**Kick-off: hand pump dispenser for sauces**

Burger bars and canteens serve ketchup, mustard, mayonnaise and syrup from open tubs, and portions vary. We want a counter jar with a hand pump that gives one portion per press. Plan for 50,000 a year, at a made cost of no more than 9 US dollars.

**Use**
- One full press gives 30 to 45 ml. The pump returns by itself, and holding it down takes no more than 50 N.
- The jar holds at least 1.5 L to its rim. Staff can see the level, and no more than 50 ml stays out of the pump's reach.
- Staff refill it without dismantling the pump.
- The spout serves to the front or to either side.
- For daily washing the pump opens by hand, without tools, and a brush reaches every surface that touches sauce.

**Fit**
- The jar hangs in our counter stand: a plate 200 mm deep with openings of 180 x 70 mm, centred front to back and 80 mm apart, centre to centre. It must also stand on a bare counter without tipping when pressed.
- To the front, the outlet's centre reaches at least 30 mm past the plate's edge.
- Height in use is at most 360 mm, under a shelf. It ships assembled, in a carton 260 mm high inside.
- Empty mass is at most 450 g, because staff carry several full jars at once.

**Loads and environment**
- Hard presses reach 100 N, sometimes with the spout blocked.
- Someone will let go of the pump at the bottom while it is empty. It must survive that.
- Sauces are smooth and up to 70 °C. Washing is in hot water with detergent.
- Food-contact rules apply, including EU 10/2011 for plastics.

Processes and suppliers are open. Please come back with a layout, a parts list and an honest check against each point above.

## Design

## What a press does to the pump

A plunger pump with two ball valves suits smooth sauce. Three cases size it:

- **Blocked spout.** A 100 N press, less 15 N of spring, on 449 mm² of bore gives 0.19 MPa. I design for 2 bar.
- **End of stroke.** The stop takes 100 − 36 = 64 N.
- **Let go while empty.** The spring returns 25 N × 86.5 mm = 2.2 J, with no sauce to slow the plunger.

## Where the pump stands, and how it is proportioned

| Choice | Alternative at the brief's limit | Why it loses |
|---|---|---|
| Pump 42 mm off the jar's centre | Central pump: arm of 100 + 30 = 130 mm | The spout's core pin would be about 15 diameters long; here it is 11 |
| 24 mm bore | 30 mm bore: 42 mm of stroke gives 30 ml | At 1 bar it takes 71 N from the palm before the spring; 24 mm takes 45 N |
| Spring in the barrel | Wider spring of the same wire and coils, round the free stem | Its 42 mm solid length makes 363 mm in use and 274 mm packed |
| Translucent plastic jar | Stainless jar, 0.7 mm | 83,000 mm² × 0.7 mm × 7.9 g/cm³ = 460 g for the jar alone, and the level is hidden |

The outlet is 97 mm from the pump's axis. With the spout forward, that is 42 + 97 − 100 = 39 mm past the plate. Lengthwise, the palm pad ends 63 mm from the jar's centre, inside the flat of the base, which runs to about 66 mm. Towards a long side, steadying lugs at the jar's mid-length would support a press only up to about 18 mm off the pump's axis, short of the pad's edge at 21 mm. So two lugs stand beside the pump, where support ends about 24 mm or more off its axis, and two at the other end, as the lid also goes on the other way round.

## A bore that narrows

An extruded barrel would be straight, but needs moulded ends and two joints. The cost aim decides for one moulding, finished in the tool. I give its core 0.5° of draft a side, so the bore at the seal falls from 23.9 to 22.4 mm over the stroke.

An O-ring of 3 mm section would see its squeeze change by a quarter of that section. I use a silicone ring with two long lips, 24.5 mm across when free. The lower lip holds pressure and the upper one suction.

The mean area is about 420 mm², so 86.5 mm of stroke sweeps 36 ml.

## Keeping the plunger straight

The collar's guide and a skirt below the piston bear 55 mm apart. At a friction of 0.3, a press jams the plunger only beyond 55 / (2 × 0.3) = 92 mm off the axis. Without the skirt the span is 25 mm and the limit 42 mm, which a palm sliding on to the arm would pass.

The skirt also surrounds the spring: 1.4 mm wire, 18.5 mm outside, 28 active coils, 206 mm free. Its rate is 70,000 × 1.4⁴ / (8 × 17.1³ × 28) = 0.24 N/mm. Compressed by 62 mm at rest and 149 mm at the bottom, it pushes with 15 and 36 N.

## One thread as stop and shipping lock

At 321 mm the raised pump is too tall for the carton. A thread on the head's neck therefore screws into a well in the collar and holds the head down at 232 mm. In use the same thread ends the stroke by landing on the collar's thread, with 0.8 mm of overlap. The stroke varies from 84.1 to 86.5 mm with the spout's direction.

## Holding a loose lid and a tight pump

The lid rests on the jar's rim and lifts off with the pump for refilling. A polypropylene lid as stiff as 0.7 mm steel would be about 3.6 mm thick (the cube root of the modulus ratio, 193 / 1.4), so the lid is steel.

The collar clamps the lid between a washer and the barrel's flange. The washer is 59 mm across and ends about 3 mm short of the rim on each long side, so the sheet bends little. Three unevenly spaced keys stop the barrel from turning, so the collar can be undone from above. Notches in the rim let air replace the sauce.

## Valves and the last of the sauce

Both valves use the same stock 10 mm ball on a 7 mm hole, with 4 mm of lift. A cage pressed into the spring's end holds the inlet ball and comes out with the spring. Crossed ribs in the head stop the outlet ball.

The barrel's own foot would leave about 77 ml in the jar. A short dip tube brings the inlet 2.7 to 5.9 mm above the floor and leaves 5.9 mm × 5,900 mm² = 35 ml.

## Materials and processes at 50,000 a year

| Piece | Material | Process and what it asks |
|---|---|---|
| Jar | Natural PP | Injection moulded; even 2 mm wall, flange open below |
| Lid | Stainless 304 | Blanked, drawn, trimmed, pierced, polished; rounded corners |
| Washer | PP | Injection moulded, straight pull; flat underside |
| Collar | PP | Injection moulded; shallow skirt thread strips off the core, windows free the well's thread |
| Barrel | PP | Injection moulded; long polished core, split outside |
| Stem | PP | Injection moulded; cores from both ends meet at the valve seat |
| Head | PP | Injection moulded; side pin for the spout, splits for the neck |
| Nozzle | PP | Injection moulded; slide for the plug |
| Ball cage | PP | Injection moulded, straight pull |
| Piston seal | Silicone | Compression moulded; parted between the lips |
| Dip tube | LDPE | Extruded and cut on a slant |
| Spring | Stainless 301 | Coiled, closed ends |
| Balls (2) | Stainless 316 | Bought |

## Building it

1. Slide the seal, then the collar, on to the stem from above. Drop in the outlet ball, press on the head for good, and twist in the nozzle.
2. Push the dip tube on to the barrel. Press the cage into the spring. Drop in the inlet ball, then the spring, cage first.
3. Pass the barrel's neck up through the lid and lay on the washer.
4. Enter the piston and screw down the collar.
5. Set the lid on the jar; test return and portion.

## Check against the brief

| Target | Verdict |
|---|---|
| 30 to 45 ml | Met: 35 to 36 ml swept, whichever way the spout points |
| Returns; 50 N to hold down | Holding force met: 36 N; return with thick sauce to be tested |
| 1.5 L; visible level | Volume met: about 1.77 L to the rim; visibility to be tested with sauce |
| 50 ml left at most | Met by level: about 35 ml; what thick sauce leaves on the walls is to be tested |
| Refill without dismantling | Met: lid and pump lift off together |
| Front and sides | Met on a counter, as the head turns all round; **missed** beside another jar in the stand, whose pump, 80 mm away, blocks the 106 mm arm. Question to the buyer: is it enough if an end jar serves to its open side? |
| Opens by hand | Met: one collar, no tools |
| Brush reaches everything | **Missed** at the outlet valve: its ball stays inside, to be flushed and brushed through stem and spout; the collar's guide, which can't leave the stem, can only be flushed. The head must come off by hand, on a joint that holds in a dry release and as the spout turns; its strength has to be worked out |
| Stand | Met: the flange is 196 x 77 mm, for openings 80 mm apart; the body is 173.5 x 67.5 mm at the plate, in an opening of 180 x 70 mm |
| No tipping on a counter | Not shown for a press at the pad's edge: it is 21 mm off the pump's axis, the raised head's rock adds nearly 3 mm, and support ends at about 24 mm or more. A smaller pad or a closer-guided stem has to be worked out. With lugs at mid-length it would end at 18 mm, and 100 N × 3 mm would tip an empty jar, which resists with 3.5 N × 30 mm at most |
| 30 mm past the plate | Met: 39 mm centred, 36 mm with the jar pushed back |
| 360 mm; 260 mm carton | Met: 321 and 232 mm |
| 450 g | Estimated at 360 g; to be weighed |
| 100 N, blocked spout | To be tested; the barrel's hoop stress is 0.2 × 12 / 1.6 = 1.5 MPa |
| Let go while empty | To be tested for strength; **missed** for the loose lid: about 45 g of plunger, stopped within 200 g of lid and pump, leaves 2.2 J × 45 / 200 = 0.5 J, which before friction throws them up 0.25 m. The lid must latch to the jar, and the return be braked so that an empty jar doesn't hop; how, and what it costs in thick sauce, has to be worked out |
| 70 °C, washing, food contact | To be tested on the chosen grades |
| 9 dollars | Not costed, so prices for pieces and tools have to be obtained before release; served by mouldings that need no machining, the one-piece barrel and one ball size |

Weak spots, all open but the last, as the brief's sauces are smooth:

- **Dry release.** I estimate about 900 N on the collar's three webs, each 4.8 mm wide. At 3 mm thick they would take 900 / (3 × 4.8 × 3) = 21 MPa of shear, about all that PP bears. They are 6 mm thick, down into the barrel's mouth, and take 10 MPa. Stiffer webs may raise the force, so a trial has to confirm them. The dry release is also why the head is pressed on for good, at the expense of washing.
- **The stop's contact** shrinks as the spout turns, to an estimated 6 mm² at the worst serving position: 64 / 6 = 11 MPa. It runs out only with the outlet over the lid, where a hard press may bruise the thread's start; a longer thread would only move that spot, so a stop that bears there too has to be worked out.
- **The tapered bore** squeezes the seal more at the bottom, and lets the raised head rock by nearly 3 mm each way, which uses up the margin against tipping.
- **The gap round each ball** is about 2 mm, so sauces with pieces are excluded.

Open points, none of them in the model below yet:

- **Release waits for** the lid's latch, the brake, the head's joint, a stop that bears wherever the spout points, and the pad or guide that keeps the jar from tipping.
- **Release also waits for** the buyer's answer on serving sideways, as the brief asks for it, and for the prices of pieces and tools.

design.py (build123d, millimetres) builds the pieces and their assembly, and ends with product, the parts list, where each made piece names the folder of its shop programs. Its other words: bodies: what moves as one, the first standing still; joins: how the copies of a body hold; joints: a tree, each at 0 in the pose drawn; holds_by: the pair that keeps a setting, or hand, or load; stops: copies that meet at the end of a range; springs: their two ends; order: each copy with the way it comes from, and how far; show: about six seconds of the product at work; comes_out: pulls right out; bends: pressed aside as the other moves; yearly: how many are made in a year; spec: the ratings, loads, sizes and flows of such a product; turn: leaves its place by turning; lead: screwed in along its way.

FILE: design.py
"""Sauce pump dispenser: a plunger pump on the steel lid of a narrow fountain jar."""
from math import cos, radians, tan

from build123d import *


def slope(length, angle):
    return length * tan(radians(angle))


DRAFT, CORE_DRAFT, LEAST_DRAFT, ROOT_R = 1, 0.6, 0.5, 0.5
ENTRY = 1  # length of a lead-in

# Plugs of stem and nozzle: a thin lip seals in a short seat; beads hold the head, and the nozzle twists off a bayonet lug
PLUG_PLAY, CATCH_PLAY, TIP_L, TIP_WALL, TIP_GRIP, TIP_SEAT = 0.2, 0.15, 5, 0.7, 0.25, 0.5

# Jar: its flange suits a counter stand 200 long
BODY_L, BODY_W, BODY_R, BODY_DRAFT, BOTTOM_R = 174, 68, 22, 1.5, 17
FLANGE_L, FLANGE_W, FLANGE_H, FLANGE_R, FLANGE_EDGE_R, FLANGE_Z = 196, 77, 9, 3, 1, 172
LUG_L, LUG_T, LUG_H, LUG_Y, LUG_SLOPE = 14, 2.6, 16, 28.2, 12
EAR_L, EAR_T, EAR_H, EAR_R, EAR_LEAN, EAR_X, EAR_Y = 18, 3.2, 13, 5, (34, 6), 96, 35.6
JAR_WALL = 2
RIM_PLAY, RIM_R, VENT_W, VENT_H = 1, 0.9, 8, 1.5  # rim that carries the lid, and its air notches

# Lid
LID_L, LID_W, LID_R, LID_H, LID_DRAFT, LID_EDGE_R = 186, 72, 29, 15.4, 2, 2.5
LIP_H, LIP_FLARE, LIP_R, LIP_GAP = 1.5, 25, 3, 0.6
LID_T, LID_HOLE_D = 0.7, 33.5
KEY_ANGLES, KEY_D, KEY_H, KEY_PLAY = (75, 105, 270), 4, 2, 0.4  # the barrel fits the lid one way only and can't turn
PUMP_X = 42

# Washer
WASHER_D, WASHER_T, HUB_D, HUB_H, WASHER_EDGE_R = 59, 1.8, 39, 3.5, 0.6
RIBS, RIB_W, RIB_START, PUMP_TURN = 6, 2, 15, -10
WASHER_RIB_D, RIB_ROOT_H, RIB_TIP_H, RIB_R = 52, 3.4, 2.4, 0.6

# Collar
COLLAR_D, COLLAR_H, COLLAR_EDGE_R, WELL_D = 36.8, 14.5, 1, 24.8
FLUTES, FLUTE_D, FLUTE_DEPTH, COLLAR_RIB_H = 60, 4, 0.15, 7.5
COLLAR_WALL, GUIDE_D, GUIDE_OUTER_D, GUIDE_H = 1.5, 20.3, 22.6, 13
WEB_T = 6  # the well's floor between its windows, which carries the guide and so the upper stop

# Moulded threads: the head's lock-down in the collar's well, and the barrel in the collar
FLANK, STOP_FLANK, CREST, CREST_DRAFT = 30, 10, 0.7, 3  # the lock's flanks that end the stroke are nearly flat
LOCK_D, LOCK_PITCH, LOCK_DEPTH, LOCK_TURNS, LOCK_START = 24.4, 2.4, 1, 4, 3.7
ARCS, THREAD_ARC, WINDOW_W = 3, 90, 1.4  # the well's one turn of thread, and the windows under it
LOCK_LAP = 355  # of thread on thread as drawn; it runs out only with the spout over the lid, where nothing is served
THREAD_PLAY = 0.4
THREAD_D, THREAD_PITCH, THREAD_DEPTH, THREAD_START, COLLAR_TURNS, BARREL_TURNS = 32.8, 3, 0.75, 1.5, 3, 2.5

# Head and nozzle
PAD_D, PAD_H, PAD_EDGE_R, BLEND_R, SKIRT_X, SKIRT_RUN, SKIRT_R = 42, 17.5, 2.5, 8, 15, 6, 8
ARM_H, ROOT_X, ROOT_W, SEAM_X, NOSE_W, NOSE_R = 14, 24, 22, 83, 18, 6
HEAD_H, NECK_FOOT_D, NECK_BAND_Z = 34.5, 21.4, 15.5
REACH, OUTLET_D, OUTLET_H = 97, 8.4, 4
NIB_L, NIB_RAMP, NIB_W, NIB_H, HEAD_NIB_X, NOZZLE_NIB_X = 3, 2.5, 1, 1, 24.5, 3
HEAD_WALL, SPOUT_DROP, SPOUT_D, KEEL_W, KEEL_ROOT_W, OUTLET_BORE = 1.5, 6.2, 8.6, 12.2, 10, 5.6
PLUG_D, PLUG_L, PLUG_BORE, STUD_L, STUD_W = 9.8, 11, 7.2, 7, 1.1
CATCH_X, CATCH_L, CATCH_W, CATCH_R, CATCH_TURN, CATCH_ENTRY = 3, 2.4, 2.4, 6, 60, (3.2, 6.3)  # the nozzle's bayonet
BEADS, BEAD_PITCH, BEAD_H, BEAD_BACK, BEAD_LEAD, BEAD_GRIP = 3, 3, 0.22, 0.45, 1.6, 0.1  # the head is pressed on over these

# Stem, with the piston at its foot and the outlet valve in its tenon
STEM_D, STEM_FREE = 20, 80.5
STEM_BORE, TENON_D, TENON_L, TENON_BORE, OUTLET_SEAT_Z = 15.4, 18.4, 23, 14, 9
PISTON_D, LAND, GROOVE_D, GROOVE_W = 22, 2, 18, 8.5
CUP_D, CUP_BORE, CUP_L = 21.4, 19, 30  # the piston's skirt round the spring: it bears 55 below the top of the guide
SEAL_D, SEAL_SPAN, SEAL_WALL, SEAL_TIP, SEAL_STRETCH, SEAL_NIP = 24.5, 6.4, 0.9, 0.25, 0.8, 0.3

# Barrel, valves, spring and dip tube
BORE = 24
BARREL_WALL, BARREL_DEPTH = 1.6, 160
MOUTH_D, MOUTH_H, FUNNEL_TOP, FUNNEL_FOOT, DRAIN_W = 28.2, 16, 2, -4.5, 4
LEDGE_D, LEDGE_T, PILOT_D = 44, 2, 33  # flange under the lid
BALL_D, BALL_LIFT, SEAT_D, SEAT_ANGLE, SEAT_LAND = 10, 4, 7, 82, 1
GUIDES, GUIDE_W, INLET_PLAY, OUTLET_PLAY = 3, 1.2, 0.3, 0.2  # ribs round a ball
CAGE_D, CAGE_BORE, CAGE_WALL, CAGE_H, CAGE_GRIP, FIN_W, FIN_PLAY, FIN_LEAD = 20.8, 14, 1.2, 50, 0.3, 2, 0.25, 3
SPRING_D, SPRING_WIRE, SPRING_COILS, SPRING_FREE = 18.5, 1.4, 28, 206
SPIGOT_D, SPIGOT_L, SPIGOT_DROP, SPIGOT_GRIP = 10, 8, 6, 0.2
BARB_H, BARB_BACK, BARB_AT = 0.24, 0.4, 6
TUBE_D, TUBE_WALL, TUBE_L, TUBE_SLANT = 12, 1, 15, 15

STROKE = 86.5  # 36 ml a press

# Sizes that follow; those that end in _Z or _TOP are heights above the floor
LID_Z = FLANGE_Z + LIP_GAP + LID_H
BARREL_Z = LID_Z - LID_T
COLLAR_Z = LID_Z + HUB_H
COLLAR_TOP = COLLAR_Z + COLLAR_H
WELL_H = STROKE + LOCK_PITCH - STEM_FREE
PISTON_H = GROOVE_W + 2 * LAND
STEM_Z = COLLAR_TOP - WELL_H - GUIDE_H - PISTON_H
NECK_Z = COLLAR_TOP + STEM_FREE
TOP_Z = NECK_Z + HEAD_H
CAGE_Z = BARREL_Z - BARREL_DEPTH
BARREL_L = BARREL_DEPTH + SPIGOT_DROP + SPIGOT_L
FOOT_BORE = BORE - 2 * slope(BARREL_DEPTH + FUNNEL_FOOT, LEAST_DRAFT)
SPRING_Z = CAGE_Z + CAGE_WALL
SPRING_L = STEM_Z - SPRING_Z
SEAT_RISE = 90 - SEAT_ANGLE / 2
BALL_RISE = BALL_D / 2 / cos(radians(SEAT_RISE)) - slope(SEAT_D / 2, SEAT_RISE)
INLET_SEAT_Z = CAGE_Z - slope((CAGE_BORE - SEAT_D) / 2, SEAT_RISE)
INLET_BALL_Z = INLET_SEAT_Z + BALL_RISE
OUTLET_BALL_Z = NECK_Z + OUTLET_SEAT_Z + BALL_RISE

STANDING = (Align.CENTER, Align.CENTER, Align.MIN)
HANGING = (Align.CENTER, Align.CENTER, Align.MAX)


def at_height(edges, z):
    return edges.filter_by(lambda edge: abs(edge.center().Z - z) < 0.01)


def plug_side(diameter, length, z=0):
    """Outline of a plug for a socket of that diameter, from its shoulder at z to the rim of its lip."""
    radius = (diameter - PLUG_PLAY) / 2
    return (radius, z), (radius - slope(length, LEAST_DRAFT), z + length)


def socket_side(diameter, length, z=0):
    """Outline of that socket: slack, but for the seat at its end that squeezes the rim of the lip."""
    squeeze, seat = (PLUG_PLAY + TIP_GRIP) / 2, length - TIP_SEAT
    return [(diameter / 2 - slope(depth, LEAST_DRAFT) - less, z + depth)
            for depth, less in ((0, 0), (seat - ENTRY, 0), (seat, squeeze), (length, squeeze))]


def turned(*points):
    """The solid that an outline of (radius, height) sweeps about Z."""
    with BuildPart() as solid:
        with BuildSketch(Plane.XZ):
            Polygon(*points, align=None)
        revolve(axis=Axis.Z)
    return solid.part


def fin(thickness, *points):
    """A flat rib with an outline of (x, z)."""
    with BuildPart() as rib:
        with BuildSketch(Plane.XZ):
            Polygon(*points, align=None)
        extrude(amount=thickness / 2, both=True)
    return rib.part


def thread(crest_d, root_d, pitch, start, turns, draft=0, under=FLANK, over=FLANK):
    """A right-hand ridge that starts on +X at height start; it points inward if crest_d < root_d."""
    foot = root_d / 2 + (root_d - crest_d) / 6
    depth, lean = abs(crest_d / 2 - foot), slope(CREST / 2, draft)
    low, high = start - CREST / 2, start + CREST / 2
    with BuildPart() as ridge:
        with BuildLine() as path:
            Helix(pitch, pitch * turns, root_d / 2, center=(0, 0, start))
        with BuildSketch(Plane.XZ):
            Polygon((foot, low - slope(depth, under)), (crest_d / 2 - lean, low),
                    (crest_d / 2 + lean, high), (foot, high + slope(depth, over)), align=None)
        sweep(path=path.line, is_frenet=True)
    return ridge.part


def flank_to_flank(depth, play, flank):
    """How far apart two ridges lie along the axis when their flanks bear."""
    return CREST + slope(depth - play / 2, flank)


def beads(z, grip=0, play=0):
    """The tenon's beads above its shoulder at z, or the socket's grooves for them: a long lead-in and a steep back."""
    rings = []
    for i in range(BEADS):
        depth = (i + 0.5) * BEAD_PITCH
        wall, back, front = (TENON_D + grip) / 2 - slope(depth, LEAST_DRAFT), z + depth - play, z + depth + CREST
        rings.append(turned((wall - BEAD_H, back - BEAD_BACK), (wall + BEAD_H, back),
                            (wall + BEAD_H - slope(CREST, CREST_DRAFT), front), (wall - BEAD_H, front + BEAD_LEAD)))
    return rings


def key_places(turn=0):
    return [Rot(Z=turn + angle) * Pos(PILOT_D / 2) for angle in KEY_ANGLES]


def tub(inset):
    """The jar's body, or with an inset the room in it."""
    with BuildPart() as body:
        for z in (inset, FLANGE_Z):
            less = 2 * (inset + slope(FLANGE_Z - z, BODY_DRAFT))
            with BuildSketch(Plane.XY.offset(z)):
                RectangleRounded(BODY_L - less, BODY_W - less, BODY_R - inset)
        loft(ruled=True)
        fillet(body.edges().group_by(Axis.Z)[0], BOTTOM_R - inset)
    return body.part


def flange_hollow():
    with BuildPart() as hollow:
        with BuildSketch(Plane.XY.offset(FLANGE_Z - FLANGE_H)):
            RectangleRounded(FLANGE_L - 2 * JAR_WALL, FLANGE_W - 2 * JAR_WALL, FLANGE_R - JAR_WALL)
        extrude(amount=FLANGE_H - JAR_WALL, taper=DRAFT)
    return hollow.part


def make_jar():
    with BuildPart() as lug:
        with BuildSketch():
            Rectangle(LUG_L, LUG_T)
        with BuildSketch(Plane.XY.offset(LUG_H)):
            Rectangle(LUG_L + 2 * slope(LUG_H, LUG_SLOPE), LUG_T + 2 * slope(LUG_H, DRAFT))
        loft()
    with BuildPart() as ear:
        for z, length in ((0, EAR_L), (EAR_H, EAR_L - slope(EAR_H, EAR_LEAN[0]) - slope(EAR_H, EAR_LEAN[1]))):
            with BuildSketch(Plane.XY.offset(z)), Locations((-slope(z, EAR_LEAN[1]), 0)):
                Rectangle(length, EAR_T - 2 * slope(z, DRAFT), align=(Align.MAX, Align.CENTER))
        loft()
        fillet(ear.edges().group_by(Axis.Z)[-1].filter_by(Axis.Y), EAR_R)
    with BuildPart() as jar:
        # flange with a turned-down edge, and the body
        with BuildSketch(Plane.XY.offset(FLANGE_Z - FLANGE_H)):
            RectangleRounded(FLANGE_L, FLANGE_W, FLANGE_R)
        extrude(amount=FLANGE_H, taper=DRAFT)
        fillet(jar.edges().group_by(Axis.Z)[-1], FLANGE_EDGE_R)
        add(flange_hollow(), mode=Mode.SUBTRACT)
        add(tub(0))
        fillet(at_height(jar.edges(Select.NEW), FLANGE_Z - JAR_WALL), ROOT_R)
        # rim inside the lid
        for wall, taper, mode in ((0, DRAFT, Mode.ADD), (JAR_WALL, -DRAFT, Mode.SUBTRACT)):
            inset = LID_T + RIM_PLAY + wall
            with BuildSketch(Plane.XY.offset(FLANGE_Z)):
                RectangleRounded(LID_L - 2 * inset, LID_W - 2 * inset, LID_R - inset)
            extrude(amount=BARREL_Z - FLANGE_Z, taper=taper, mode=mode)
        fillet(jar.faces().sort_by(Axis.Z)[-1].outer_wire().edges(), RIM_R)
        # a notch at each end lets air in under the lid as the sauce is drawn
        with Locations((0, 0, BARREL_Z)):
            Box(FLANGE_L, VENT_W, VENT_H, align=HANGING, mode=Mode.SUBTRACT)
        # steadying lugs level with the floor, beside the pump whichever way round the lid lies, and ears at the pump end
        with GridLocations(2 * PUMP_X, 2 * LUG_Y, 2, 2):
            add(lug.part)
        with Locations((EAR_X, 0, FLANGE_Z)), GridLocations(0, 2 * EAR_Y, 1, 2):
            add(ear.part)
        add(tub(JAR_WALL), mode=Mode.SUBTRACT)
    return jar.part


def tray(inset):
    """The lid's outer form before trimming, or with an inset its inner one."""
    knee = LIP_H - slope(inset, (LIP_FLARE + LID_DRAFT) / 2)
    grow = slope(2 * LIP_H, LIP_FLARE) - inset / cos(radians(LIP_FLARE))
    with BuildPart() as form:
        with BuildSketch(Plane.XY.offset(-LIP_H)):
            RectangleRounded(LID_L + 2 * grow, LID_W + 2 * grow, LID_R + grow)
        extrude(amount=LIP_H + knee, taper=LIP_FLARE)
        extrude(form.faces().sort_by(Axis.Z)[-1], amount=LID_H - inset - knee, taper=LID_DRAFT)
        fillet(form.edges().group_by(Axis.Z)[-1], LID_EDGE_R - inset)
        fillet(at_height(form.edges(), knee), LIP_R + inset)
    return form.part


def make_lid():
    with BuildPart() as lid:
        add(tray(0))
        add(tray(LID_T), mode=Mode.SUBTRACT)
        split(bisect_by=Plane.XY)
        with Locations((PUMP_X, 0, LID_H)):
            Hole(LID_HOLE_D / 2)
            with Locations(key_places(PUMP_TURN)):
                Hole((KEY_D + KEY_PLAY) / 2)
    return lid.part


def key_pockets():
    return [place * Cylinder((KEY_D + KEY_PLAY) / 2, KEY_H - LID_T + KEY_PLAY, align=STANDING, mode=Mode.PRIVATE)
            for place in key_places()]


def make_washer():
    """Spreads the collar's clamp over the lid."""
    root = HUB_D / 2 - WASHER_EDGE_R
    with BuildPart() as washer:
        for diameter, height in ((WASHER_D, WASHER_T), (HUB_D, HUB_H)):
            Cylinder(diameter / 2, height, align=STANDING)
            fillet(washer.edges().group_by(Axis.Z)[-1], WASHER_EDGE_R)
        fillet(at_height(washer.edges(), WASHER_T).sort_by(SortBy.RADIUS)[0], ROOT_R)
        Cone(LID_HOLE_D / 2, LID_HOLE_D / 2 + slope(HUB_H, DRAFT), HUB_H, align=STANDING, mode=Mode.SUBTRACT)
        # pockets over the barrel's keys
        add(key_pockets(), mode=Mode.SUBTRACT)
        with PolarLocations(0, RIBS, RIB_START):
            add(fin(RIB_W, (root, WASHER_T), (WASHER_RIB_D / 2, WASHER_T),
                    (WASHER_RIB_D / 2, RIB_TIP_H), (root, RIB_ROOT_H)))
    return washer.part


def lock_arcs():
    """The middle of each arc of the well's thread, as (angle, height); at the end of the stroke the head's thread lands on them."""
    landing = COLLAR_H + STEM_FREE + LOCK_START - STROKE - flank_to_flank(LOCK_DEPTH, WELL_D - LOCK_D, STOP_FLANK)
    angles = [LOCK_LAP - THREAD_ARC / 2 - i * 360 / ARCS for i in range(ARCS)]
    return [(angle - PUMP_TURN, landing + LOCK_PITCH * angle / 360) for angle in angles]


def well_windows():
    """Under each arc the well's floor is open, so the arc is no undercut and the well drains"""
    foot = COLLAR_H - WELL_H - WEB_T
    with BuildPart() as windows:
        for angle, top in lock_arcs():
            with BuildSketch(Plane.XY.offset(foot)):
                with BuildLine() as middle:
                    CenterArc((0, 0), (WELL_D - LOCK_DEPTH) / 2, angle - THREAD_ARC / 2, THREAD_ARC)
                SlotArc(middle.wire(), WINDOW_W)
            extrude(amount=top - foot, taper=CORE_DRAFT)
    return windows.part


def make_collar():
    """Screws on the barrel and clamps the lid; its sleeve guides the stem and stops the piston."""
    ceiling, floor = COLLAR_H - COLLAR_WALL, COLLAR_H - WELL_H
    bore, sleeve, guide = (THREAD_D + THREAD_PLAY) / 2, WELL_D / 2 + COLLAR_WALL, GUIDE_D / 2
    well_lean, bore_lean, guide_lean = slope(WELL_H / 2, DRAFT), slope(ceiling / 2, DRAFT), slope(GUIDE_H, CORE_DRAFT)
    turns = THREAD_ARC / 360
    with BuildPart() as flute:
        with Locations(Pos(COLLAR_D / 2 + FLUTE_D / 2 - FLUTE_DEPTH) * Rot(0, -CORE_DRAFT)):
            Cylinder(FLUTE_D / 2, 3 * COLLAR_H)
    with BuildPart() as rib:
        Cone(RIB_W / 2 + slope(COLLAR_RIB_H, DRAFT), RIB_W / 2, COLLAR_RIB_H, align=STANDING)
        fillet(rib.edges().sort_by(Axis.Z)[-1], RIB_R)
    with BuildPart() as collar:
        with BuildSketch(Plane.XZ) as section:
            Polygon((COLLAR_D / 2, 0), (COLLAR_D / 2 - slope(COLLAR_H, CORE_DRAFT), COLLAR_H),
                    (WELL_D / 2 + well_lean, COLLAR_H), (WELL_D / 2 - well_lean, floor),
                    (guide, floor), (guide + guide_lean, floor - GUIDE_H),
                    (GUIDE_OUTER_D / 2 - guide_lean, floor - GUIDE_H), (GUIDE_OUTER_D / 2, floor - WEB_T),
                    (sleeve - well_lean, floor - WEB_T), (sleeve + well_lean, ceiling),
                    (bore - bore_lean, ceiling), (bore + bore_lean, 0), align=None)
            fillet(section.vertices().group_by(Axis.Y)[-1].sort_by(Axis.X)[-1], COLLAR_EDGE_R)
            fillet(section.vertices().filter_by(lambda corner: abs(corner.Y - ceiling) < 0.01), ROOT_R)
        revolve(axis=Axis.Z)
        with PolarLocations(0, FLUTES):
            add(flute.part, mode=Mode.SUBTRACT)
        with PolarLocations(COLLAR_D / 2 - FLUTE_DEPTH, RIBS, RIB_START):
            add(rib.part)
        # shallow thread that strips off the core
        add(thread(2 * (bore - THREAD_DEPTH), 2 * bore, THREAD_PITCH, THREAD_START, COLLAR_TURNS, -CREST_DRAFT))
        # lock-down thread in the well
        add(well_windows(), mode=Mode.SUBTRACT)
        for angle, height in lock_arcs():
            add(thread(WELL_D - 2 * LOCK_DEPTH, WELL_D, LOCK_PITCH, height - LOCK_PITCH * turns / 2, turns, over=STOP_FLANK),
                rotation=(0, 0, angle - THREAD_ARC / 2))
    return collar.part


def barrel_bore():
    """From the mouth down: the funnel that leads the seal in, the bore, the spring's ledge and the inlet seat."""
    seat = INLET_SEAT_Z - BARREL_Z
    return turned((0, MOUTH_H), (MOUTH_D / 2 + slope(MOUTH_H - FUNNEL_TOP, CORE_DRAFT), MOUTH_H), (MOUTH_D / 2, FUNNEL_TOP),
                  (BORE / 2, FUNNEL_FOOT), (FOOT_BORE / 2, -BARREL_DEPTH), (CAGE_BORE / 2, -BARREL_DEPTH),
                  (SEAT_D / 2, seat), (0, seat))


def barrel_inlet():
    seat = INLET_SEAT_Z - BARREL_Z
    return turned((0, seat), (SEAT_D / 2, seat), (SEAT_D / 2 + slope(seat + BARREL_L, DRAFT), -BARREL_L), (0, -BARREL_L))

def make_barrel():
    """The cylinder, which hangs under the lid"""
    root, spigot = THREAD_D / 2 - THREAD_DEPTH, (SPIGOT_D + SPIGOT_GRIP) / 2
    seat, floor, shoulder = INLET_SEAT_Z - BARREL_Z, -BARREL_DEPTH - BARREL_WALL, SPIGOT_L - BARREL_L
    barb = shoulder - BARB_AT
    with BuildPart() as barrel:
        # spigot, cylinder, flange and threaded neck
        add(turned((0, -BARREL_L), (spigot - ENTRY / 3, -BARREL_L),
                   (spigot + BARB_H, barb), (spigot, barb + BARB_BACK), (spigot, shoulder),
                   (TUBE_D / 2, shoulder), (TUBE_D / 2, seat - SEAT_LAND), (CAGE_BORE / 2 + SEAT_LAND, floor),
                   (FOOT_BORE / 2 + BARREL_WALL, floor), (BORE / 2 + BARREL_WALL, FUNNEL_FOOT), (MOUTH_D / 2 + ROOT_R, -LEDGE_T),
                   (LEDGE_D / 2, -LEDGE_T), (LEDGE_D / 2, 0), (PILOT_D / 2, 0), (PILOT_D / 2, HUB_H),
                   (root, HUB_H), (root, MOUTH_H), (0, MOUTH_H)))
        start = COLLAR_Z - BARREL_Z + THREAD_START + flank_to_flank(THREAD_DEPTH, THREAD_PLAY, FLANK)
        add(thread(THREAD_D, 2 * root, THREAD_PITCH, start, BARREL_TURNS))
        with Locations(key_places()):
            Cylinder(KEY_D / 2, KEY_H, align=STANDING)
        add([barrel_bore(), barrel_inlet()], mode=Mode.SUBTRACT)
        # two drains under the flange, above the seal: air, and sauce that has passed the piston, go back to the jar
        with Locations((0, 0, FUNNEL_FOOT)):
            Box(DRAIN_W, LEDGE_D, -FUNNEL_FOOT - LEDGE_T, align=STANDING, mode=Mode.SUBTRACT)
    return barrel.part

def stem_bore():
    """The spring's room in the skirt, and the riser up to the underside of the outlet seat."""
    seat, rim = NECK_Z - STEM_Z + OUTLET_SEAT_Z, SEAT_D / 2 + SEAT_LAND
    mouth = CUP_BORE / 2 + slope(CUP_L, LEAST_DRAFT)
    return turned((0, -CUP_L), (mouth + ENTRY / 3, -CUP_L), (mouth, ENTRY - CUP_L), (CUP_BORE / 2, 0), (STEM_BORE / 2, 0),
                  (STEM_BORE / 2 - slope(seat, LEAST_DRAFT), seat), (rim + SEAT_LAND, seat), (rim, seat - SEAT_LAND),
                  (0, seat - SEAT_LAND))


def stem_valve():
    """The outlet seat, the room for its ball between the guides, and the inside of the tenon's lip."""
    seat = NECK_Z - STEM_Z + OUTLET_SEAT_Z
    tip, top = plug_side(TENON_D, TENON_L, NECK_Z - STEM_Z)[-1]
    cone, step = seat + slope((TENON_BORE - SEAT_D) / 2, SEAT_RISE), top - TIP_L
    with BuildPart() as room:
        add(turned((0, seat - SEAT_LAND), (SEAT_D / 2, seat - SEAT_LAND), (SEAT_D / 2, seat), (TENON_BORE / 2, cone),
                   (TENON_BORE / 2 + slope(step - cone, DRAFT), step), (tip - TIP_WALL - slope(TIP_L, DRAFT), step),
                   (tip - TIP_WALL, top), (0, top)))
        with BuildSketch(Plane.XY.offset(seat)), PolarLocations(BALL_D / 2 + OUTLET_PLAY, GUIDES):
            Rectangle(BALL_D / 2, GUIDE_W, align=(Align.MIN, Align.CENTER))
        extrude(amount=step - seat, taper=CORE_DRAFT, mode=Mode.SUBTRACT)
    return room.part


def make_stem():
    """Skirt, piston, riser and outlet seat in one."""
    shoulder, groove = NECK_Z - STEM_Z, LAND + GROOVE_W
    piston, tube = PISTON_D / 2, STEM_D / 2
    with BuildPart() as stem:
        add(turned((0, -CUP_L), (CUP_D / 2 - ENTRY / 5, -CUP_L), (CUP_D / 2, ENTRY - CUP_L),
                   (piston, LAND), (GROOVE_D / 2, LAND), (GROOVE_D / 2, groove), (piston, groove),
                   (piston, PISTON_H - ENTRY), (piston - ENTRY / 3, PISTON_H), (tube, PISTON_H), (tube, shoulder),
                   *plug_side(TENON_D, TENON_L, shoulder), (0, shoulder + TENON_L)))
        add(beads(shoulder, grip=BEAD_GRIP))
        add([stem_bore(), stem_valve()], mode=Mode.SUBTRACT)
    return stem.part


def make_piston_seal():
    """Stretched into its groove and nipped between the flanks. Two long lips follow the bore's taper:
    the lower holds the pressure, the upper the suction"""
    bore, lip, end = (GROOVE_D - SEAL_STRETCH) / 2, SEAL_D / 2, (GROOVE_W + SEAL_NIP) / 2
    base = bore + SEAL_WALL
    upper = [(bore, end), (base, end), (base, SEAL_WALL), (lip - 2 * SEAL_TIP, SEAL_SPAN / 2),
             (lip, SEAL_SPAN / 2), (lip, SEAL_SPAN / 2 - SEAL_TIP)]
    with BuildPart() as seal:
        add(turned(*upper, (base + 2 * SEAL_TIP, 0), *((r, -z) for r, z in reversed(upper))))
    return seal.part


def nose(inset):
    """The round end of the arm, from the seam on; with an inset the room in it."""
    with BuildPart() as form:
        with BuildSketch(Plane.XY.offset(-PAD_H)):
            SlotCenterToCenter(2 * (REACH - SEAM_X), NOSE_W - 2 * inset)
        extrude(amount=PAD_H - inset, taper=DRAFT)
        fillet(form.edges().group_by(Axis.Z)[-1], NOSE_R - inset)
        split(bisect_by=Plane.YZ, keep=Keep.BOTTOM)
    return form.part


def hood(inset):
    """Palm pad and arm as far as the seam; with an inset the room in them."""
    seam = Pos(-SEAM_X) * nose(inset).faces().sort_by(Axis.X)[-1]
    with BuildPart() as form:
        with BuildSketch(Plane.XY.offset(-PAD_H)) as plan:
            Circle(PAD_D / 2 - inset)
            Rectangle(2 * ROOT_X, ROOT_W - 2 * inset, align=(Align.MAX, Align.CENTER))
            fillet(plan.vertices().filter_by_position(Axis.X, -ROOT_X, -1), BLEND_R + inset)
        extrude(amount=PAD_H - inset, taper=DRAFT)
        split(bisect_by=Plane.YZ.offset(-ROOT_X))
        fillet(form.edges().group_by(Axis.Z)[-1].sort_by(Axis.X)[1:], PAD_EDGE_R - inset)
        loft([form.faces().sort_by(Axis.X)[0], seam], ruled=True)
    return form.part


def keel(*stations):
    """The spout's tube, which hangs from the top wall, through stations of (x, width)"""
    with BuildPart() as form:
        for x, width in stations:
            side = width / 2 + slope(SPOUT_DROP, DRAFT)
            with BuildSketch(Plane.YZ.offset(x)):
                with BuildLine():
                    arc = ThreePointArc((-width / 2, -SPOUT_DROP), (0, -SPOUT_DROP - width / 2), (width / 2, -SPOUT_DROP))
                    Polyline(arc @ 1, (side, 0), (-side, 0), arc @ 0)
                make_face()
        loft(ruled=True)
    return form.part


def underside():
    """All that lies below the lower edge of arm and skirt."""
    far = 2 * REACH
    with BuildPart() as room:
        with BuildSketch(Plane.XZ) as edge:
            Polygon((-far, -ARM_H), (-SKIRT_X - SKIRT_RUN, -ARM_H), (-SKIRT_X, -PAD_H), (far, -PAD_H), (far, -far), (-far, -far),
                    align=None)
            fillet(edge.vertices().filter_by_position(Axis.X, -REACH, 0), SKIRT_R)
        extrude(amount=far / 2, both=True)
    return room.part


def nibs(x, width):
    """Two small wedges under the edges of the arm, square at the back."""
    nib = fin(NIB_W, (0, 0), (-NIB_L - NIB_RAMP, 0), (-NIB_L, -NIB_H), (0, -NIB_H))
    return [Pos(-x, side * (width / 2 - NIB_W), -ARM_H) * nib for side in (-1, 1)]


def spout_passage():
    """Along the arm, from the nozzle's socket into the neck."""
    end, socket = SEAM_X - TENON_D / 4, PLUG_L + ENTRY
    return Pos(-SEAM_X, 0, -SPOUT_DROP) * Rot(0, 90) * turned(
        (0, 0), *socket_side(PLUG_D, PLUG_L), (SPOUT_D / 2, socket),
        (SPOUT_D / 2 - slope(end - socket, CORE_DRAFT), end), (0, end))


def valve_chamber():
    """The stem's grooved socket, and the room above it with the stud, two crossed ribs, that stops the outlet ball"""
    stud = OUTLET_BALL_Z + BALL_D / 2 + BALL_LIFT - TOP_Z
    socket = socket_side(TENON_D, TENON_L, -HEAD_H)
    radius, z = socket[-1]
    with BuildPart() as room:
        add(turned((0, -HEAD_H), *socket, (radius - slope(-z, CORE_DRAFT), -HEAD_WALL), (0, -HEAD_WALL)))
        fillet(room.edges().sort_by(Axis.Z)[-1], ROOT_R)
        add(beads(-HEAD_H, play=CATCH_PLAY))
        with BuildSketch(Plane.XY.offset(-HEAD_WALL)):
            Rectangle(STUD_L, STUD_W)
            Rectangle(STUD_W, STUD_L)
        extrude(amount=stud + HEAD_WALL, taper=CORE_DRAFT, mode=Mode.SUBTRACT)
    return room.part


def bayonet_slot(entry, run, start, length):
    """A slot through the +Y wall of a socket along Z: a way in, and a run across it for the lug, each as (from x, to x)."""
    end = start + length + CATCH_PLAY
    with BuildPart() as slot:
        with BuildSketch(Plane.XZ):
            for (left, right), foot in ((entry, 0), (run, start - CATCH_PLAY)):
                with Locations((left, foot)):
                    Rectangle(right - left, end - foot, align=Align.MIN)
        extrude(amount=LOCK_D, dir=(0, 1, 0))
    return slot.part


def make_head():
    root, band = LOCK_D / 2 - LOCK_DEPTH, NECK_BAND_Z - HEAD_H
    with BuildPart() as room:
        add(hood(HEAD_WALL))
        add(keel((-SEAM_X, KEEL_W), (0, KEEL_ROOT_W)), mode=Mode.SUBTRACT)
    with BuildPart() as head:
        add(hood(0))
        add([room.part, underside()], mode=Mode.SUBTRACT)
        # neck with the lock-down thread
        add(turned((0, -HEAD_H), (NECK_FOOT_D / 2, -HEAD_H), (root, LOCK_START - HEAD_H - ENTRY), (root, band),
                   (LOCK_D / 2, band), (LOCK_D / 2 + slope(-band, CORE_DRAFT), -HEAD_WALL), (0, -HEAD_WALL)))
        add(thread(LOCK_D, 2 * root, LOCK_PITCH, LOCK_START - HEAD_H, LOCK_TURNS, under=STOP_FLANK))
        add([valve_chamber(), spout_passage()], mode=Mode.SUBTRACT)
        # the nozzle's L-shaped bayonet, on the dry side of its lip
        catch = CATCH_W / 2 + CATCH_PLAY
        with Locations(Plane((-SEAM_X, 0, -SPOUT_DROP), x_dir=(0, -1, 0), z_dir=(1, 0, 0))):
            add(bayonet_slot(CATCH_ENTRY, (-catch, CATCH_ENTRY[1]), CATCH_X, CATCH_L), mode=Mode.SUBTRACT)
        add(nibs(HEAD_NIB_X, ROOT_W))
    return head.part


def nozzle_passage():
    """From the outlet through the plug, where it widens to leave a thin lip."""
    start, knee, tip = SEAM_X - REACH, PLUG_L - TIP_L, plug_side(PLUG_D, PLUG_L)[-1][0]
    return Pos(Z=-SPOUT_DROP) * Rot(0, 90) * turned(
        (0, start), (PLUG_BORE / 2 - slope(knee - start, CORE_DRAFT), start), (PLUG_BORE / 2, knee),
        (tip - TIP_WALL, PLUG_L), (0, PLUG_L))


def outlet_bore():
    height = ARM_H + OUTLET_H - HEAD_WALL
    with BuildPart() as bore:
        with Locations((SEAM_X - REACH, 0, -HEAD_WALL)):
            Cone(OUTLET_BORE / 2 + slope(height, CORE_DRAFT), OUTLET_BORE / 2, height, rotation=(0, 0, 180), align=HANGING)
    return bore.part


def make_nozzle():
    x, end = SEAM_X - REACH, -ARM_H - OUTLET_H
    with BuildPart() as room:
        add(nose(HEAD_WALL))
        add(keel((0, PLUG_BORE + 2 * HEAD_WALL), (x, OUTLET_D)), mode=Mode.SUBTRACT)
        with Locations((x, 0, end)):
            Cone(OUTLET_D / 2, OUTLET_D / 2 + slope(-end, DRAFT), -end, align=STANDING, mode=Mode.SUBTRACT)
    with BuildPart() as nozzle:
        add(nose(0))
        add(room.part, mode=Mode.SUBTRACT)
        split(bisect_by=Plane.XY.offset(-ARM_H))
        # outlet, and the plug that goes into the arm
        with Locations((x, 0, end)):
            Cone(OUTLET_D / 2, OUTLET_D / 2 + slope(OUTLET_H, DRAFT), OUTLET_H, align=STANDING)
        with Locations(Pos(Z=-SPOUT_DROP) * Rot(0, 90)):
            add(turned((0, 0), *plug_side(PLUG_D, PLUG_L), (0, PLUG_L)))
        with Locations((CATCH_X + CATCH_L / 2, 0, -SPOUT_DROP)):
            Box(CATCH_L, CATCH_W, CATCH_R, align=HANGING)
        add([nozzle_passage(), outlet_bore()], mode=Mode.SUBTRACT)
        add(nibs(NOZZLE_NIB_X, NOSE_W))
    return nozzle.part


def ball_room():
    """What the cage's fins leave free for the inlet ball and its lift."""
    roof, radius = INLET_BALL_Z - CAGE_Z + BALL_D / 2 + BALL_LIFT, BALL_D / 2 + INLET_PLAY
    return turned((0, 0), (radius + slope(roof, CORE_DRAFT), 0), (radius, roof), (0, roof))


def make_ball_cage():
    """Stays pressed in the spring's end coil, and is too long to turn over in the bore. Its fins guide and stop
    the inlet ball, and keep the spring off the wall"""
    coil = SPRING_D / 2 - SPRING_WIRE
    grip, reach, hub = coil + CAGE_GRIP / 2, coil - FIN_PLAY, CAGE_WALL + SPRING_WIRE
    with BuildPart() as blade:
        with BuildSketch(), Locations((-FIN_W / 4, 0)):
            Rectangle(reach + FIN_W / 4, FIN_W, align=(Align.MIN, Align.CENTER))
        extrude(amount=CAGE_H, taper=LEAST_DRAFT)
        chamfer(blade.edges().group_by(Axis.Z)[-1].sort_by(Axis.X)[-1], FIN_LEAD)
    with BuildPart() as cage:
        add(turned((CAGE_BORE / 2, 0), (CAGE_D / 2, 0), (CAGE_D / 2, CAGE_WALL), (grip, CAGE_WALL), (grip, hub),
                   (grip - FIN_PLAY, hub + ENTRY / 2), (CAGE_BORE / 2, hub + ENTRY / 2)))
        with PolarLocations(0, GUIDES):
            add(blade.part)
        add(ball_room(), mode=Mode.SUBTRACT)
    return cage.part


def make_dip_tube():
    """Ends on a slant, 3 above the jar's floor"""
    with BuildPart() as tube:
        with BuildSketch():
            Circle(TUBE_D / 2)
            Circle(TUBE_D / 2 - TUBE_WALL, mode=Mode.SUBTRACT)
        extrude(amount=-TUBE_L - TUBE_D)
        split(bisect_by=Plane(Pos(Z=-TUBE_L) * Rot(0, -TUBE_SLANT)))
    return tube.part


def make_spring():
    """The room that the coils take as fitted; in stainless wire they push with 15 N at rest and 36 N at full stroke"""
    with BuildPart() as spring:
        with BuildSketch():
            Circle(SPRING_D / 2)
            Circle(SPRING_D / 2 - SPRING_WIRE, mode=Mode.SUBTRACT)
        extrude(amount=SPRING_L)
    return spring.part


def make_ball():
    with BuildPart() as ball:
        Sphere(BALL_D / 2)
    return ball.part


def on_axis(z):
    return [PUMP_X, 0, z]


if __name__ == "__main__":
    ball = make_ball()
    assembly = Compound(children=[
        Location((0, 0, 0)) * make_jar(),  # Jar-1
        Location((0, 0, FLANGE_Z + LIP_GAP)) * make_lid(),  # Lid-1
        Location(on_axis(LID_Z), (0, 0, PUMP_TURN)) * make_washer(),  # Washer-1
        Location(on_axis(COLLAR_Z), (0, 0, PUMP_TURN)) * make_collar(),  # Collar-1
        Location(on_axis(BARREL_Z), (0, 0, PUMP_TURN)) * make_barrel(),  # Barrel-1
        Location(on_axis(CAGE_Z - SPIGOT_DROP)) * make_dip_tube(),  # Dip tube-1
        Location(on_axis(INLET_BALL_Z)) * ball,  # Inlet ball-1
        Location(on_axis(CAGE_Z)) * make_ball_cage(),  # Ball cage-1
        Location(on_axis(SPRING_Z)) * make_spring(),  # Spring-1
        Location(on_axis(STEM_Z)) * make_stem(),  # Stem-1
        Location(on_axis(STEM_Z + LAND + GROOVE_W / 2)) * make_piston_seal(),  # Piston seal-1
        Location(on_axis(OUTLET_BALL_Z)) * ball,  # Outlet ball-1
        Location(on_axis(TOP_Z)) * make_head(),  # Head-1
        Location((PUMP_X - SEAM_X, 0, TOP_Z)) * make_nozzle(),  # Nozzle-1
    ])

UP, DOWN = [0, 0, 1], [0, 0, -1]
WHITE_PP = {"material": "PP", "finish": "white plastic"}
BALL = {"bought": f"BALL {BALL_D}", "material": "stainless steel 316", "finish": "stainless steel"}

product = {
    "name": "Sauce pump dispenser",
    "yearly": 50000,
    "pieces": {
        "Jar": {"folder": "jar", "material": "PP", "finish": "#e4e4e4 plastic"},  # natural and translucent
        "Lid": {"folder": "lid", "material": "stainless steel 304", "finish": "stainless steel"},
        "Washer": {"folder": "washer", **WHITE_PP},
        "Collar": {"folder": "collar", **WHITE_PP},
        "Barrel": {"folder": "barrel", **WHITE_PP},
        "Dip tube": {"folder": "dip_tube", "material": "LDPE", "finish": "white plastic"},
        "Ball cage": {"folder": "ball_cage", **WHITE_PP},
        "Spring": {"folder": "spring", "material": "stainless spring steel 301", "finish": "stainless steel"},
        "Stem": {"folder": "stem", **WHITE_PP},
        "Head": {"folder": "head", **WHITE_PP},
        "Nozzle": {"folder": "nozzle", **WHITE_PP},
        "Piston seal": {"folder": "piston_seal", "material": "silicone", "finish": "white rubber"},
        "Inlet ball": BALL,
        "Outlet ball": BALL,
    },
    "bodies": {
        "jar": ["Jar-1"],
        "collar": ["Collar-1"],
        "plunger": ["Stem-1", "Piston seal-1", "Head-1", "Nozzle-1"],
        "inlet ball": ["Inlet ball-1"],
        "outlet ball": ["Outlet ball-1"],
    },
    "joins": [
        ["Lid-1", "Jar-1", "rests"],
        ["Dip tube-1", "Barrel-1", "press"],
        ["Spring-1", "Ball cage-1", "press"],
        ["Head-1", "Stem-1", "press"],  # the lip and the beads' crests are tight
        ["Head-1", "Stem-1", "snap"],  # the beads go into their grooves under a press, for good
        ["Nozzle-1", "Head-1", "press"],  # only the lip is tight; the bayonet holds
    ],
    "joints": [
        {"name": "collar", "type": "screw", "on": "jar", "moves": "collar", "at": on_axis(COLLAR_Z), "axis": UP,
         "pitch": THREAD_PITCH, "range": [0, 360 * (COLLAR_TURNS + 1)], "comes_out": True, "holds_by": ["Collar-1", "Washer-1"]},
        # thread lands on thread, up to a pitch sooner as the spout points; one turn clockwise from there screws the head
        # onto the well's floor, where it stays locked for shipping; the range ends at the working stroke
        {"name": "pump", "type": "turn-slide", "on": "collar", "moves": "plunger", "at": on_axis(COLLAR_TOP), "axis": DOWN,
         "range": [0, STROKE]},
        {"name": "inlet", "type": "slide", "on": "jar", "moves": "inlet ball", "at": on_axis(INLET_BALL_Z), "axis": UP,
         "range": [0, BALL_LIFT], "holds_by": "load"},
        {"name": "outlet", "type": "slide", "on": "plunger", "moves": "outlet ball", "at": on_axis(OUTLET_BALL_Z), "axis": UP,
         "range": [0, BALL_LIFT], "holds_by": "load"},
    ],
    "stops": [
        {"joint": "pump.slide", "at": 0, "between": ["Stem-1", "Collar-1"]},
        {"joint": "pump.slide", "at": STROKE, "between": ["Head-1", "Collar-1"]},
        {"joint": "inlet", "at": 0, "between": ["Inlet ball-1", "Barrel-1"]},
        {"joint": "inlet", "at": BALL_LIFT, "between": ["Inlet ball-1", "Ball cage-1"]},
        {"joint": "outlet", "at": 0, "between": ["Outlet ball-1", "Stem-1"]},
        {"joint": "outlet", "at": BALL_LIFT, "between": ["Outlet ball-1", "Head-1"]},
    ],
    "bends": [["Piston seal-1", "Barrel-1"]],
    "springs": [{"copy": "Spring-1", "from": ["jar", on_axis(SPRING_Z)], "to": ["plunger", on_axis(STEM_Z)]}],
    "order": [
        {"put": ["Jar-1"]},
        {"group": "plunger", "steps": [
            {"put": ["Stem-1"]},
            {"put": ["Piston seal-1"], "from": UP, "travel": 140},
            {"put": ["Collar-1"], "from": UP, "travel": 130},
            {"put": ["Outlet ball-1"], "from": UP, "travel": 20},
            {"put": ["Head-1"], "from": UP, "travel": 25},
            {"put": ["Nozzle-1"], "from": [-1, 0, 0], "travel": 15,
             "turn": {"at": on_axis(TOP_Z - SPOUT_DROP), "axis": [-1, 0, 0], "angle": CATCH_TURN}},
        ]},
        {"group": "spring", "steps": [
            {"put": ["Ball cage-1"]},
            {"put": ["Spring-1"], "from": UP, "travel": 55},
        ]},
        {"group": "pump", "steps": [
            {"put": ["Barrel-1"]},
            {"put": ["Dip tube-1"], "from": DOWN, "travel": 20},
            {"put": ["Inlet ball-1"], "from": UP, "travel": 185},
            {"put": ["@spring"], "from": UP, "travel": 180},
            {"put": ["Lid-1"], "from": UP, "travel": 40},
            {"put": ["Washer-1"], "from": UP, "travel": 25},
            # the plunger is pushed in against the spring, and only the collar is turned, over its last 12
            {"put": ["@plunger"], "from": UP, "travel": 63, "lead": THREAD_PITCH, "at": on_axis(COLLAR_Z)},
        ]},
        {"put": ["@pump"], "from": UP, "travel": 185},
    ],
    "show": [
        {"move": {"pump.turn": -90}, "seconds": 0.8},
        {"move": {"outlet": BALL_LIFT}, "seconds": 0.1},
        {"move": {"pump.slide": STROKE - 1}, "seconds": 1.3},
        {"move": {"outlet": 0, "inlet": BALL_LIFT}, "seconds": 0.2},
        {"move": {"pump.slide": 0}, "seconds": 1.2},
        {"move": {"inlet": 0, "outlet": BALL_LIFT}, "seconds": 0.2},
        {"move": {"pump.slide": STROKE / 2}, "seconds": 0.7},
        {"move": {"outlet": 0, "inlet": BALL_LIFT}, "seconds": 0.2},
        {"move": {"pump.slide": 0}, "seconds": 0.6},
        {"move": {"inlet": 0, "pump.turn": 0}, "seconds": 0.8},
    ],

    "spec": {
        "size": [FLANGE_L, FLANGE_W, TOP_Z],
        "loads": [{"on": "Head-1", "newtons": 100, "way": DOWN, "at": on_axis(TOP_Z)}, {"in": "Barrel-1", "bar": 2}],
        "flows": [{"of": "sauce", "bar": 2, "in": on_axis(CAGE_Z - SPIGOT_DROP - TUBE_L + 3),
                   "out": [PUMP_X - REACH, 0, TOP_Z - ARM_H - OUTLET_H + 1],
                   "open": {"inlet": BALL_LIFT, "outlet": BALL_LIFT}, "shut": {"inlet": 0, "outlet": 0}, "bore": 5}],
    },
}
